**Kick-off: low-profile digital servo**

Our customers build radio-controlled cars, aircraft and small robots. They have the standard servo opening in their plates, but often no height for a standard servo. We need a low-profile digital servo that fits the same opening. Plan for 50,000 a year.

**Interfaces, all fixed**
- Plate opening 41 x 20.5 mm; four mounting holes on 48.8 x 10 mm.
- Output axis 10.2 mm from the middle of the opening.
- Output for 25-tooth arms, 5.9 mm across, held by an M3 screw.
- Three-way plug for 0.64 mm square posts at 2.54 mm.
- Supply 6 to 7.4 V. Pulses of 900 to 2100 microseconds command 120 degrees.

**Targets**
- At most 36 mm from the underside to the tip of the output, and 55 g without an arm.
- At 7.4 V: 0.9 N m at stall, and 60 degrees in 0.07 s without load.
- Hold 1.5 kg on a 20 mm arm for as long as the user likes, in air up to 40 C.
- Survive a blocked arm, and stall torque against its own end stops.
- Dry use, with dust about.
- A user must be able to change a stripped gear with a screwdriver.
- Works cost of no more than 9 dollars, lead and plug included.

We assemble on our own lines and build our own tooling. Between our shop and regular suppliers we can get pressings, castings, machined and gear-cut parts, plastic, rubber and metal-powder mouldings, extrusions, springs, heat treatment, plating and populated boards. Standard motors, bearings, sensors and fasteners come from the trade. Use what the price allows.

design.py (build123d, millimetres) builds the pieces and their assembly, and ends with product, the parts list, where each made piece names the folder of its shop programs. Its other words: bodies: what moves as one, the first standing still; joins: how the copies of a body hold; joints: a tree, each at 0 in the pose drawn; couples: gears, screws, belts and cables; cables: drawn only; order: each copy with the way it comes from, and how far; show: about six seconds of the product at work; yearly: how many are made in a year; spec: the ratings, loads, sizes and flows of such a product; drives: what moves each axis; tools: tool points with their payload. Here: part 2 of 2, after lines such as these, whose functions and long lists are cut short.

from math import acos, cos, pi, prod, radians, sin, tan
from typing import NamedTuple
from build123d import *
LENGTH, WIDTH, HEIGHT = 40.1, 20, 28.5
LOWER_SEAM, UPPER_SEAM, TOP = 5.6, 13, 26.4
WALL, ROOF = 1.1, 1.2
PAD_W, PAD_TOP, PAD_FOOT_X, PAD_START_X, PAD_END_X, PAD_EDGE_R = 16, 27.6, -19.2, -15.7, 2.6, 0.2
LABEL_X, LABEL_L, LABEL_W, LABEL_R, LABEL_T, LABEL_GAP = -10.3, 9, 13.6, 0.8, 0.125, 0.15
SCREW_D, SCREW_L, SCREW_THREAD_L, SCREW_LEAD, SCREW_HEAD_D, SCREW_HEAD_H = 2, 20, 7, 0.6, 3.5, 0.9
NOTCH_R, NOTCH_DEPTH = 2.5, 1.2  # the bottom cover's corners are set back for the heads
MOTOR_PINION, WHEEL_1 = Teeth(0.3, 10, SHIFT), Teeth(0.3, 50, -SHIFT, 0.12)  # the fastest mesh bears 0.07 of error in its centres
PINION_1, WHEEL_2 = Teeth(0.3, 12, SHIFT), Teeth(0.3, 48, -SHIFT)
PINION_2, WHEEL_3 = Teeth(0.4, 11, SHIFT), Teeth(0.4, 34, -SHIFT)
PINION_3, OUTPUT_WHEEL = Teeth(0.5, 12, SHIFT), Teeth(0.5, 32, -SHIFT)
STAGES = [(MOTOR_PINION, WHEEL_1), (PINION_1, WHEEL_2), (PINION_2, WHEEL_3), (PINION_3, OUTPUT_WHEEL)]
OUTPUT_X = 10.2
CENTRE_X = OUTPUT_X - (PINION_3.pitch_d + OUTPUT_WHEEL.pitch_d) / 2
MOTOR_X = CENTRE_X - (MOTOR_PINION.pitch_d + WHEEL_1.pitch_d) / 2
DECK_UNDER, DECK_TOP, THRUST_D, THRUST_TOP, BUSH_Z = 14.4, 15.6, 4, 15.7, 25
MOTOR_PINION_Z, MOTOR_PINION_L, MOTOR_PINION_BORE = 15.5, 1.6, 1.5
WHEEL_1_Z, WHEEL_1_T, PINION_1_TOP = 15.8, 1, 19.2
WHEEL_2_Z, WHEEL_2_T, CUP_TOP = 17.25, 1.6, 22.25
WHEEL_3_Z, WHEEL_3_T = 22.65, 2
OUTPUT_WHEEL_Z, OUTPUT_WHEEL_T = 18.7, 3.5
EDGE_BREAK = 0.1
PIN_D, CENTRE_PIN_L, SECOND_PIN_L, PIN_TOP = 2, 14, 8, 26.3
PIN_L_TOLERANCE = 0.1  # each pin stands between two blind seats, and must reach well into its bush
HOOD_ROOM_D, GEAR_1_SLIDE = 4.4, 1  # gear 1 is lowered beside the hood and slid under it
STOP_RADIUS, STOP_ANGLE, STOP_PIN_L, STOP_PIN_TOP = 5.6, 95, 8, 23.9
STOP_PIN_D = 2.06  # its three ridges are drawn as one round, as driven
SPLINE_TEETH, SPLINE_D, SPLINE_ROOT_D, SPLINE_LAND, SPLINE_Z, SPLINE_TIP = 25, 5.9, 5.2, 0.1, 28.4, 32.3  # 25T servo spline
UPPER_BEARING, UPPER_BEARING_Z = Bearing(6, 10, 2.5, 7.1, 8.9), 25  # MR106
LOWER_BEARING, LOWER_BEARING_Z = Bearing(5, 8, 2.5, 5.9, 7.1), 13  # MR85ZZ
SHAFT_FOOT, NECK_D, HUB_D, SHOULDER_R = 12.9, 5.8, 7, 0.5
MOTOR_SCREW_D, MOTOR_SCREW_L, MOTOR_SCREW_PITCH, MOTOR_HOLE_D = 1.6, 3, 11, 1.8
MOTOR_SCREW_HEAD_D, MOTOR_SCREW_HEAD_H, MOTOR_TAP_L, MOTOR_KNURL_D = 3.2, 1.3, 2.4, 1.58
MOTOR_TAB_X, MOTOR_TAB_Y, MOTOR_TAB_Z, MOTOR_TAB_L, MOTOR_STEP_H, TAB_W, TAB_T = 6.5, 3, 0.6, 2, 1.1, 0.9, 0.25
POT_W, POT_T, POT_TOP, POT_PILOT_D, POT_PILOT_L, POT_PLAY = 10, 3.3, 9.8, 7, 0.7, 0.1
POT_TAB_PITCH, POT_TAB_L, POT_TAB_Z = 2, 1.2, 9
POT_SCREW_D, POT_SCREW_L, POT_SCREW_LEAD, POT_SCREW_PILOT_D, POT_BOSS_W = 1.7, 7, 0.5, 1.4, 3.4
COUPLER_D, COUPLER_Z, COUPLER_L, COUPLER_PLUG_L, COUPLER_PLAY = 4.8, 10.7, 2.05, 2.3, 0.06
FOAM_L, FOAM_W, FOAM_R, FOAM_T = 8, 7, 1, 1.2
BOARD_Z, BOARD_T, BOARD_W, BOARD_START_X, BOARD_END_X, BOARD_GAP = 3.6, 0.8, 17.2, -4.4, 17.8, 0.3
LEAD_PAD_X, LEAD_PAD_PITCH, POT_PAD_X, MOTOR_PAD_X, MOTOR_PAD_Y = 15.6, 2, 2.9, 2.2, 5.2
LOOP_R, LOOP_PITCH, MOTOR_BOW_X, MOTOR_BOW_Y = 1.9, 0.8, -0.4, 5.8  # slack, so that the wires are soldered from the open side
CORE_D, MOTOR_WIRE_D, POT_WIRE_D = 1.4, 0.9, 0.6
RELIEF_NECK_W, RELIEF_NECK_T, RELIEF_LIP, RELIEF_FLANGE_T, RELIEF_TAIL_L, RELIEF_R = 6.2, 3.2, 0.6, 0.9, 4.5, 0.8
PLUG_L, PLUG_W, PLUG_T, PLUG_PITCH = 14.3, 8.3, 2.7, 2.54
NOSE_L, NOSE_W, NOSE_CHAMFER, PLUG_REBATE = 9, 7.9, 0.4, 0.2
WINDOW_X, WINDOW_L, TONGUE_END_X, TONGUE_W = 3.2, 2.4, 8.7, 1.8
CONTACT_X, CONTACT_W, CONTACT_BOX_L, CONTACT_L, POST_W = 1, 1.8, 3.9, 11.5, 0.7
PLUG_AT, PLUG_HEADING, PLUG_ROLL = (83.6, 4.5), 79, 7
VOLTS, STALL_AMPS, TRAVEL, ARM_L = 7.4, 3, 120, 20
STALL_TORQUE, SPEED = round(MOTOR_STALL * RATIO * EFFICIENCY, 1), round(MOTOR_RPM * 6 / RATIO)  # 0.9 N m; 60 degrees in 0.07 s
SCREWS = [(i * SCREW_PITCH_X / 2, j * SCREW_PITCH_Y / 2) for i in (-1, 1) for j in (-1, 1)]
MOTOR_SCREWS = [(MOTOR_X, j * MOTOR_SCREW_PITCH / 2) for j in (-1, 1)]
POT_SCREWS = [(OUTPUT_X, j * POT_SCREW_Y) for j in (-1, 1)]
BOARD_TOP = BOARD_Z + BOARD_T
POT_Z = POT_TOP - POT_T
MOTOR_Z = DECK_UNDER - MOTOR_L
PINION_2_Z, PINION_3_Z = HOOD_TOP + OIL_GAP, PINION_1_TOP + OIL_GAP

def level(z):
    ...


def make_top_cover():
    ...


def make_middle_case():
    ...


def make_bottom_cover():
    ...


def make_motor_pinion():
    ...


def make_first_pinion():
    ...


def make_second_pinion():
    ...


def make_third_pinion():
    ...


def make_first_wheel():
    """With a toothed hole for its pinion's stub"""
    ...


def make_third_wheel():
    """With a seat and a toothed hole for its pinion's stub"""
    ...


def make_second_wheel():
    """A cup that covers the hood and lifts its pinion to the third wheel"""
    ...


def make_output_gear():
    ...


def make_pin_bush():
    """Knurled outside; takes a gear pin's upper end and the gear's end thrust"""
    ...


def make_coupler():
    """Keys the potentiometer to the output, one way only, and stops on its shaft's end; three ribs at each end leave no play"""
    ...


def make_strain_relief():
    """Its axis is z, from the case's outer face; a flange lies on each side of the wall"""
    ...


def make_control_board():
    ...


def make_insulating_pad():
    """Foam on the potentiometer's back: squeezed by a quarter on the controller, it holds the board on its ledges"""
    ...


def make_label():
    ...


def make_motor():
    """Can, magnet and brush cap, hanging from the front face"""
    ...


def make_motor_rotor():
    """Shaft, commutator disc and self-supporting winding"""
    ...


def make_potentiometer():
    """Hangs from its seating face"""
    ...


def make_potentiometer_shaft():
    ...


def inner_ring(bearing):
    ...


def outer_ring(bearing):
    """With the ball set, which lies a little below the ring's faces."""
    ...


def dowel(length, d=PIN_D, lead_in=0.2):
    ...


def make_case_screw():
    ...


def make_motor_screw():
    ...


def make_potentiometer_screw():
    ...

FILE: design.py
def make_plug():
    """Its nose is at x = 0, its latch tongues on top."""
    along = (Align.MIN, Align.CENTER, Align.CENTER)
    with BuildPart() as plug:
        Box(NOSE_L, NOSE_W, PLUG_T, align=along)
        chamfer(plug.edges().filter_by(Axis.X).group_by(Axis.Z)[-1], NOSE_CHAMFER)
        with Locations((NOSE_L, 0)):
            Box(PLUG_L - NOSE_L, PLUG_W, PLUG_T, align=along)
        with Locations((NOSE_L, 0, PLUG_T / 2)), GridLocations(0, PLUG_W, 1, 2):  # the grip's flanks stand below its top
            Box(PLUG_L, PLUG_W - NOSE_W + NOSE_CHAMFER, 2 * PLUG_REBATE, align=along, mode=Mode.SUBTRACT)
        with Locations((0, 0, PLUG_T / 2 - NOSE_CHAMFER)), GridLocations(0, NOSE_W, 1, 2):  # a rebate runs from the nose to the window
            Box(WINDOW_X, 2 * NOSE_CHAMFER, PLUG_T, align=(Align.MIN, Align.CENTER, Align.MIN), mode=Mode.SUBTRACT)
        with Locations([(CONTACT_X, k * PLUG_PITCH) for k in (-1, 0, 1)]):
            Box(PLUG_L, CONTACT_W + 0.1, CONTACT_W + 0.1, align=along, mode=Mode.SUBTRACT)
        with BuildSketch(Plane.YZ), GridLocations(PLUG_PITCH, 0, 3, 1):
            Rectangle(POST_W + 0.8, POST_W + 0.8)
        extrude(amount=0.3, taper=45, mode=Mode.SUBTRACT)
        with BuildSketch(Plane.YZ), GridLocations(PLUG_PITCH, 0, 3, 1):
            Rectangle(POST_W + 0.2, POST_W + 0.2)
        extrude(amount=CONTACT_X, mode=Mode.SUBTRACT)
        with BuildSketch(level(CONTACT_W / 2 - 0.3)):  # the window, and the slots that free the tongues
            with Locations((WINDOW_X, 0)):
                Rectangle(TONGUE_END_X - WINDOW_X, 2 * PLUG_PITCH + TONGUE_W + 0.3, align=(Align.MIN, Align.CENTER))
            with Locations((WINDOW_X + WINDOW_L, 0)), GridLocations(0, PLUG_PITCH, 1, 3):
                Rectangle(NOSE_L, TONGUE_W, align=(Align.MIN, Align.CENTER), mode=Mode.SUBTRACT)
        extrude(amount=PLUG_T, mode=Mode.SUBTRACT)
        with BuildSketch(Plane.XZ):  # each tongue hooks behind its contact
            hook = WINDOW_X + WINDOW_L
            Polygon((CONTACT_X + CONTACT_BOX_L + 0.05, 0.4), (hook, 0.4), (hook + 1.2, PLUG_T / 2 - 0.3), (hook, PLUG_T / 2), align=None)
        with Locations([(0, k * PLUG_PITCH) for k in (-1, 0, 1)]):
            add(extrude(amount=CONTACT_W / 2 - 0.1, both=True, mode=Mode.PRIVATE))
    return plug.part


def make_plug_contact():
    along = (Align.MIN, Align.CENTER, Align.CENTER)
    with BuildPart() as contact:
        Box(CONTACT_BOX_L, CONTACT_W, CONTACT_W, align=along)
        fillet(contact.edges().filter_by(Axis.X), 0.3)
        with Locations((0, 0, -CONTACT_W / 2)):
            Box(CONTACT_L, CONTACT_W - 0.6, 0.25, align=(Align.MIN, Align.CENTER, Align.MIN))
        with Locations((CONTACT_L - 3, 0)):  # crimp barrel
            Box(3, CONTACT_W, CONTACT_W, align=along)
        Box(CONTACT_BOX_L - 0.3, POST_W, POST_W, align=along, mode=Mode.SUBTRACT)
    return contact.part


SERVO = Pos(0, 0, WIDTH / 2) * Rot(0, 0, 90) * Rot(90, 0, 0)
PLUG_RISE = PLUG_W / 2 * sin(radians(PLUG_ROLL)) + PLUG_T / 2 * cos(radians(PLUG_ROLL))
PLUG = Pos(*PLUG_AT, PLUG_RISE) * Rot(0, 0, PLUG_HEADING) * Rot(PLUG_ROLL, 0, 0)


def place(x, y, z, turn=0, flip=False):
    return SERVO * Pos(x, y, z) * Rot(180 * flip, 0, turn)


def meshed(pinion, wheel, wheel_turn, toward):
    """The turn of a pinion that meshes with its wheel; it lies at the angle toward, seen from the wheel."""
    return (toward + 180 + 180 / pinion.count + (toward - wheel_turn) * wheel.count / pinion.count) % (360 / pinion.count)


GEAR_3_TURN = meshed(PINION_3, OUTPUT_WHEEL, 0, 180)
GEAR_2_TURN = meshed(PINION_2, WHEEL_3, GEAR_3_TURN, 180)
GEAR_1_TURN = meshed(PINION_1, WHEEL_2, GEAR_2_TURN, 0)
MOTOR_TURN = meshed(MOTOR_PINION, WHEEL_1, GEAR_1_TURN, 180)

if __name__ == "__main__":
    case_screw, motor_screw, bush, contact = make_case_screw(), make_motor_screw(), make_pin_bush(), make_plug_contact()
    pot_screw = make_potentiometer_screw()
    assembly = Compound(children=[
        SERVO * make_middle_case(),  # Middle case-1
        SERVO * make_top_cover(),  # Top cover-1
        SERVO * make_bottom_cover(),  # Bottom cover-1
        *[place(x, y, NOTCH_DEPTH, flip=True) * case_screw for x, y in SCREWS],  # Case screw
        place(LABEL_X, 0, PAD_TOP - LABEL_T) * make_label(),  # Label-1
        place(MOTOR_X, 0, DECK_UNDER) * make_motor(),  # Motor-1
        place(MOTOR_X, 0, DECK_UNDER) * make_motor_rotor(),  # Motor rotor-1
        *[place(x, y, DECK_TOP) * motor_screw for x, y in MOTOR_SCREWS],  # Motor screw
        place(MOTOR_X, 0, MOTOR_PINION_Z, MOTOR_TURN) * make_motor_pinion(),  # Motor pinion-1
        place(CENTRE_X, 0, WHEEL_1_Z, GEAR_1_TURN) * make_first_wheel(),  # First wheel-1
        place(CENTRE_X, 0, THRUST_TOP, GEAR_1_TURN) * make_first_pinion(),  # First pinion-1
        place(MOTOR_X, 0, WHEEL_2_Z, GEAR_2_TURN) * make_second_wheel(),  # Second wheel-1
        place(MOTOR_X, 0, PINION_2_Z, GEAR_2_TURN) * make_second_pinion(),  # Second pinion-1
        place(CENTRE_X, 0, WHEEL_3_Z, GEAR_3_TURN) * make_third_wheel(),  # Third wheel-1
        place(CENTRE_X, 0, PINION_3_Z, GEAR_3_TURN) * make_third_pinion(),  # Third pinion-1
        place(OUTPUT_X, 0, SHAFT_FOOT) * make_output_gear(),  # Output gear-1
        place(OUTPUT_X + STOP_RADIUS, 0, STOP_PIN_TOP - STOP_PIN_L) * dowel(STOP_PIN_L, STOP_PIN_D, EDGE_BREAK),  # Stop pin-1
        place(CENTRE_X, 0, PIN_TOP - CENTRE_PIN_L) * dowel(CENTRE_PIN_L),  # Centre pin-1
        place(MOTOR_X, 0, PIN_TOP - SECOND_PIN_L) * dowel(SECOND_PIN_L),  # Second pin-1
        *[place(x, 0, BUSH_Z) * bush for x in (CENTRE_X, MOTOR_X)],  # Pin bush
        place(OUTPUT_X, 0, UPPER_BEARING_Z) * outer_ring(UPPER_BEARING),  # Upper bearing outer ring-1
        place(OUTPUT_X, 0, UPPER_BEARING_Z) * inner_ring(UPPER_BEARING),  # Upper bearing inner ring-1
        place(OUTPUT_X, 0, LOWER_BEARING_Z) * outer_ring(LOWER_BEARING),  # Lower bearing outer ring-1
        place(OUTPUT_X, 0, LOWER_BEARING_Z) * inner_ring(LOWER_BEARING),  # Lower bearing inner ring-1
        place(OUTPUT_X, 0, COUPLER_Z) * make_coupler(),  # Coupler-1
        place(OUTPUT_X, 0, POT_TOP) * make_potentiometer(),  # Potentiometer-1
        place(OUTPUT_X, 0, POT_TOP) * make_potentiometer_shaft(),  # Potentiometer shaft-1
        *[place(x, y, POT_Z, flip=True) * pot_screw for x, y in POT_SCREWS],  # Potentiometer screw
        place(OUTPUT_X, 0, POT_Z - FOAM_T) * make_insulating_pad(),  # Insulating pad-1
        place(0, 0, BOARD_Z) * make_control_board(),  # Control board-1
        place(LENGTH / 2, 0, LOWER_SEAM) * Rot(0, 90, 90) * make_strain_relief(),  # Strain relief-1
        PLUG * make_plug(),  # Plug-1
        *[PLUG * Pos(CONTACT_X, k * PLUG_PITCH, 0) * contact for k in (1, 0, -1)],  # Plug contact
    ])


def point(x, y, z, frame=SERVO):
    """A point of the servo's or the plug's frame, in the product's."""
    return [round(v, 3) for v in (frame * Pos(x, y, z)).position]


def way(x, y, z, frame=SERVO):
    return [round(v, 4) for v in (Rot(*frame.orientation) * Pos(x, y, z)).position.normalized()]


UP, DOWN, LEADWARD = way(0, 0, 1), way(0, 0, -1), way(1, 0, 0)

LEAD_PATH = [(7.6, 37, 10, 0), (15, 49.5, 8.9, 5), (25.5, 58, 7.9, 8), (38, 63.5, 7.2, 10), (50.5, 68.5, 6.4, 12), (63, 70.5, 6.1, 12),
             (73, 68.5, 6, 15), (81.5, 62, 5.9, 25), (87, 51, 5, 40), (87.5, 40, 4.2, 55), (87, 29, 3.4, 70)]


def lead_core(k):
    """One core of the ribbon, from its pad through the strain relief to its contact; k is 1, 0 or -1 across the ribbon."""
    wall, tail = LENGTH / 2, LENGTH / 2 + RELIEF_FLANGE_T + RELIEF_TAIL_L
    through = [["case", point(LEAD_PAD_X, k * LEAD_PAD_PITCH, BOARD_TOP + 0.6), way(1, -0.2 * k, 0.35)],
               ["case", point(wall - WALL - RELIEF_FLANGE_T, k * CORE_D, LOWER_SEAM), LEADWARD],
               ["case", point(tail, k * CORE_D, LOWER_SEAM), LEADWARD]]
    spine = [Vector(point(tail, 0, LOWER_SEAM)), *(Vector(p[:3]) for p in LEAD_PATH), Vector(point(PLUG_L, 0, 0, PLUG))]
    for before, here, after, (*_, lean) in zip(spine, spine[1:], spine[2:], LEAD_PATH):
        heading = (after - before).normalized()
        inward = heading.cross(Vector(0, 0, 1)).normalized()
        across = Vector(0, 0, cos(radians(lean))) + inward * sin(radians(lean))
        through.append(["case", [round(v, 2) for v in here + across * (k * CORE_D)], [round(v, 3) for v in heading]])
    return through + [["case", point(x, k * PLUG_PITCH, 0, PLUG), way(-1, 0, 0, PLUG)] for x in (PLUG_L, CONTACT_X + CONTACT_L)]


def motor_wire(k):
    """From the motor's tab, in a bow across the board's open side, to its hole."""
    tab_z = MOTOR_Z + MOTOR_TAB_Z
    return [["case", point(MOTOR_X + MOTOR_TAB_X, k * MOTOR_TAB_Y, tab_z), way(0.5, k, 0)],
            ["case", point(MOTOR_BOW_X, k * MOTOR_BOW_Y, tab_z), way(1, 0.3 * k, 0.1)],
            ["case", point(MOTOR_PAD_X, k * MOTOR_PAD_Y, BOARD_Z), way(1, -0.5 * k, 1.1)]]


def sensor_wire(k):
    """From the potentiometer's tab through one slack coil, round the board's edge and into its hole from the open side."""
    x, y, z = POT_PAD_X - LOOP_R, k * POT_TAB_PITCH, POT_TAB_Z - LOOP_R
    through = [["case", point(OUTPUT_X - POT_W / 2 - POT_TAB_L, y, POT_TAB_Z), way(-1, 0, 0)]]
    for quarter in range(6):
        a = quarter * pi / 2
        through.append(["case", point(x - LOOP_R * sin(a), y + LOOP_PITCH * quarter / 4, z + LOOP_R * cos(a)), way(-cos(a), 0, -sin(a))])
    return through + [["case", point(x - LOOP_R, y, BOARD_Z), DOWN], ["case", point(x, y, BOARD_Z - LOOP_R), LEADWARD],
                      ["case", point(POT_PAD_X, y, BOARD_Z), UP]]


def hinge(name, x, **more):
    return {"name": name, "type": "hinge", "on": "case", "moves": name, "at": point(x, 0, OUTPUT_WHEEL_Z), "axis": UP, **more}


def mesh(follows, drive, stage, between):
    return {"follows": follows, "drive": drive, "ratio": -stage[1].count / stage[0].count, "between": between}


def put(*copies, side=UP, travel=20):
    return {"put": list(copies), "from": side, "travel": travel}


MOTOR = f"brushed coreless motor 15 x 13, 7.4 V, 23600 rpm, 8 mNm and 3 A at stall, 1.5 shaft with its end knurled to {MOTOR_KNURL_D}"
TO_LENGTH = f"ends ground to length +-{PIN_L_TOLERANCE}"
POTENTIOMETER = "servo potentiometer 5 kOhm linear, 220 degrees, 10 mm, 3 mm D shaft"
UPPER, LOWER = "ball bearing MR106 6x10x2.5", "ball bearing MR85ZZ 5x8x2.5"
JR_PLUG = "JR servo plug, 3-way, 2.54 mm, 7.4 V 3.5 A, with crimp contacts"
CASE = {"material": "PA6-GF30", "finish": "#2c2e30 plastic"}
BRASS = {"material": "brass C360", "finish": "brass"}
HARDENED = {"material": "case-hardening steel 16MnCr5", "finish": "steel"}

product = {
    "name": "Low-profile digital RC servo",
    "yearly": 50000,
    "pieces": {
        "Middle case": {"folder": "middle_case", **CASE},
        "Top cover": {"folder": "top_cover", **CASE},
        "Bottom cover": {"folder": "bottom_cover", **CASE},
        "Label": {"folder": "label", "material": "PET", "finish": "#424347 plastic"},
        "Motor pinion": {"folder": "motor_pinion", **BRASS},
        "First wheel": {"folder": "first_wheel", "material": "brass C260", "finish": "brass"},
        "First pinion": {"folder": "first_pinion", **HARDENED},
        "Second wheel": {"folder": "second_wheel", **BRASS},
        "Second pinion": {"folder": "second_pinion", **HARDENED},
        "Third wheel": {"folder": "third_wheel", **HARDENED},
        "Third pinion": {"folder": "third_pinion", **HARDENED},
        "Output gear": {"folder": "output_gear", **HARDENED, "finish": "nickel"},  # a moulding powder of the 8620 kind
        "Pin bush": {"folder": "pin_bush", **BRASS},
        "Coupler": {"folder": "coupler", "material": "acetal (POM)", "finish": "white plastic"},
        "Insulating pad": {"folder": "insulating_pad", "material": "foam", "finish": "black foam"},
        "Control board": {"folder": "control_board", "material": "FR4", "finish": "green plastic"},
        "Strain relief": {"folder": "strain_relief", "material": "rubber NBR", "finish": "black rubber"},
        "Case screw": {"bought": "thread-forming screw for plastics 2 x 20, low pan head, cross recess", "material": "steel", "finish": "nickel", "grams": 0.5,
                       "threads": [{"male": True, "d": SCREW_D, "pitch": -SCREW_LEAD, "from": [0, 0, SCREW_THREAD_L - SCREW_L], "to": [0, 0, -SCREW_L]}]},
        "Motor screw": {"bought": "ISO7045 M1.6x3"},  # set with thread locker, which is not drawn
        "Potentiometer screw": {"bought": "thread-forming screw for plastics 1.7 x 7, washer head, cross recess", "material": "steel", "finish": "blackened steel",
                                "grams": 0.2, "threads": [{"male": True, "d": POT_SCREW_D, "pitch": -POT_SCREW_LEAD, "from": [0, 0, 0], "to": [0, 0, -POT_SCREW_L]}]},
        "Centre pin": {"bought": f"hardened and ground dowel pin ISO 8734 2x14, {TO_LENGTH}", "material": "bearing steel 100Cr6", "finish": "steel", "grams": 0.34},
        "Second pin": {"bought": f"hardened and ground dowel pin ISO 8734 2x8, {TO_LENGTH}", "material": "bearing steel 100Cr6", "finish": "steel", "grams": 0.2},
        "Stop pin": {"bought": "grooved pin DIN 1473 2x8", "material": "steel", "finish": "steel", "grams": 0.2},
        "Motor": {"bought": MOTOR, "material": "steel", "finish": "zinc steel", "grams": 12.5,
                  "threads": [{"male": False, "d": MOTOR_SCREW_D, "pitch": 0.35, "from": [0, y, 0], "to": [0, y, -MOTOR_TAP_L]} for _, y in MOTOR_SCREWS]},
        "Motor rotor": {"bought": MOTOR, "material": "steel", "finish": "copper", "grams": 1.5},
        "Potentiometer": {"bought": POTENTIOMETER, "material": "PBT-GF30", "finish": "black plastic", "grams": 0.8},
        "Potentiometer shaft": {"bought": POTENTIOMETER, "material": "acetal (POM)", "finish": "black plastic", "grams": 0.1},
        "Upper bearing outer ring": {"bought": UPPER, "material": "bearing steel 100Cr6", "finish": "steel", "grams": 0.4},
        "Upper bearing inner ring": {"bought": UPPER, "material": "bearing steel 100Cr6", "finish": "steel", "grams": 0.2},
        "Lower bearing outer ring": {"bought": LOWER, "material": "bearing steel 100Cr6", "finish": "steel", "grams": 0.25},
        "Lower bearing inner ring": {"bought": LOWER, "material": "bearing steel 100Cr6", "finish": "steel", "grams": 0.15},
        "Plug": {"bought": JR_PLUG, "material": "PBT-GF30", "finish": "#2c2e30 plastic", "grams": 0.25},
        "Plug contact": {"bought": JR_PLUG, "material": "phosphor bronze", "finish": "gold", "grams": 0.06},
    },
    "bodies": {
        "case": ["Middle case-1"],
        "output": ["Output gear-1", "Stop pin-1", "Upper bearing inner ring-1", "Lower bearing inner ring-1", "Coupler-1", "Potentiometer shaft-1"],
        "gear 3": ["Third pinion-1", "Third wheel-1"],
        "gear 2": ["Second pinion-1", "Second wheel-1"],
        "gear 1": ["First pinion-1", "First wheel-1"],
        "rotor": ["Motor rotor-1", "Motor pinion-1"],
    },
    # The gear pins and the output shaft are pushed in by hand, and shut in by the top cover
    "joins": [
        ["Motor pinion-1", "Motor rotor-1", "press"],
        ["First pinion-1", "First wheel-1", "press"],
        ["Second pinion-1", "Second wheel-1", "press"],
        ["Third pinion-1", "Third wheel-1", "press"],
        ["Stop pin-1", "Output gear-1", "press"],
        ["Upper bearing outer ring-1", "Top cover-1", "press"],
        ["Lower bearing outer ring-1", "Middle case-1", "press"],
        ["Pin bush-1", "Top cover-1", "press"],
        ["Pin bush-2", "Top cover-1", "press"],
        ["Coupler-1", "Output gear-1", "press"],
        ["Coupler-1", "Potentiometer shaft-1", "press"],
        ["Insulating pad-1", "Potentiometer-1", "glue"],
        ["Label-1", "Top cover-1", "glue"],
    ],
    "joints": [hinge("output", OUTPUT_X, range=[-TRAVEL / 2, TRAVEL / 2]), hinge("gear 3", CENTRE_X), hinge("gear 2", MOTOR_X),
               hinge("gear 1", CENTRE_X), hinge("rotor", MOTOR_X)],
    # Teeth and pins run in grease, which is not drawn
    "couples": [
        mesh("gear 3", "output", STAGES[3], ["Third pinion-1", "Output gear-1"]),
        mesh("gear 2", "gear 3", STAGES[2], ["Second pinion-1", "Third wheel-1"]),
        mesh("gear 1", "gear 2", STAGES[1], ["First pinion-1", "Second wheel-1"]),
        mesh("rotor", "gear 1", STAGES[0], ["Motor pinion-1", "First wheel-1"]),
    ],
    # A third of the stall torque may last: holding it takes 0.7 A and 1.2 W, which leaves the winding near 80 C.
    # Against a blocked arm the controller cuts the current back, by its shunts and the thermistor at the motor.
    "drives": [{"joint": "output", "by": ["Motor-1", "Motor rotor-1"], "rated": STALL_TORQUE / 3, "peak": STALL_TORQUE, "speed": SPEED, "brake": False}],
    # The working load, a third of stall, hangs at the link hole of a 20 mm arm; the arm comes loose in a bag and is not drawn
    "tools": [{"on": "Output gear-1", "at": point(OUTPUT_X + ARM_L, 0, SPLINE_TIP), "payload_kg": round(STALL_TORQUE / 3 / ARM_L * 1000 / 9.81, 1)}],
    # Rails: VBAT, 6 to 7.4 V and 3 A at stall, from the receiver by the red and black cores; +5V, 10 mA, from the regulator U2.
    # Command: 900 to 2100 us pulses of 2 to 8.4 V by the white core, through the input transistor Q7 to the microcontroller U1.
    # Motor: H-bridge Q1 to Q4 (12 A, 30 V) on VBAT, switched by U1 and the level shifters Q5 and Q6, by the two wires from J2.
    # Overload: the shunts R10 and R11 under the bridge and the thermistor R13 go to U1's converter; U1 holds the current to 3 A,
    # also in reversing, and to 0.7 A once the motor is hot. The dab of thermal glue from R13 to the can is not drawn
    # Potentiometer: +5V, wiper to U1's converter, and ground, by the three wires from J3.
    # It has no brake, fan or stop button: taking the supply away ends the drive.
    "cables": [
        *[{"d": CORE_D, "finish": f"{colour} plastic", "through": lead_core(k)} for k, colour in ((1, "black"), (0, "#e0202a"), (-1, "white"))],
        *[{"d": MOTOR_WIRE_D, "finish": f"{colour} plastic", "through": motor_wire(k)} for k, colour in ((1, "red"), (-1, "black"))],
        *[{"d": POT_WIRE_D, "finish": f"{colour} plastic", "through": sensor_wire(k)} for k, colour in ((1, "blue"), (0, "yellow"), (-1, "red"))],
    ],
    # The lead is threaded through its strain relief and soldered to the board on the bench, and both go in together.
    # The motor's and the sensor's wires are soldered last, in plain view, with the board on its pegs.
    "order": [
        {"put": ["Middle case-1"]},
        put("Lower bearing outer ring-1", "Lower bearing inner ring-1"),
        {"group": "motor", "steps": [{"put": ["Motor-1", "Motor rotor-1"]}, put("Motor pinion-1")]},
        put("@motor", side=DOWN),
        put("Motor screw-1", "Motor screw-2"),
        {"group": "sensor", "steps": [{"put": ["Potentiometer-1", "Potentiometer shaft-1"]}, put("Coupler-1"), put("Insulating pad-1", side=DOWN)]},
        put("@sensor", side=DOWN),
        put("Potentiometer screw-1", "Potentiometer screw-2", side=DOWN),
        {"group": "gear 1", "steps": [{"put": ["First wheel-1"]}, put("First pinion-1")]},
        {"put": ["@gear 1"], "path": [[0, GEAR_1_SLIDE, 0], [15, 0, 0]]},
        put("Centre pin-1", "Second pin-1"),
        {"group": "gear 2", "steps": [{"put": ["Second wheel-1"]}, put("Second pinion-1")]},
        put("@gear 2"),
        {"group": "output", "steps": [{"put": ["Output gear-1"]}, put("Stop pin-1")]},
        put("@output"),
        {"group": "gear 3", "steps": [{"put": ["Third pinion-1"]}, put("Third wheel-1")]},
        put("@gear 3"),
        {"group": "top", "steps": [{"put": ["Top cover-1"]}, put("Pin bush-1", "Pin bush-2", side=DOWN),
                                   put("Upper bearing outer ring-1", "Upper bearing inner ring-1", side=DOWN)]},
        put("@top", travel=25),
        {"group": "board", "steps": [{"put": ["Control board-1"]}, put("Strain relief-1", side=LEADWARD)]},
        put("@board", side=DOWN),
        put("Bottom cover-1", side=DOWN),
        put(*(f"Case screw-{n}" for n in range(1, 5)), side=DOWN, travel=25),
        put("Label-1"),
        put("Plug-1", "Plug contact-1", "Plug contact-2", "Plug contact-3", side=[0, 0, 1]),
    ],
    "show": [{"move": {"output": TRAVEL / 2}, "seconds": 1.2}, {"move": {"output": -TRAVEL / 2}, "seconds": 2},
             {"move": {"output": 30}, "seconds": 1.2}, {"move": {"output": -15}, "seconds": 0.8}, {"move": {"output": 0}, "seconds": 0.8}],
    "spec": {"grams": 44,
             "volts": VOLTS, "watts": round(VOLTS * STALL_AMPS),
             "loads": [{"joint": "output", "newton_metres": STALL_TORQUE},
                       {"on": "Output gear-1", "newtons": STALL_TORQUE / ARM_L * 1000, "way": [0, 0, -1], "at": point(OUTPUT_X, 0, SPLINE_TIP - 1)}]},
}
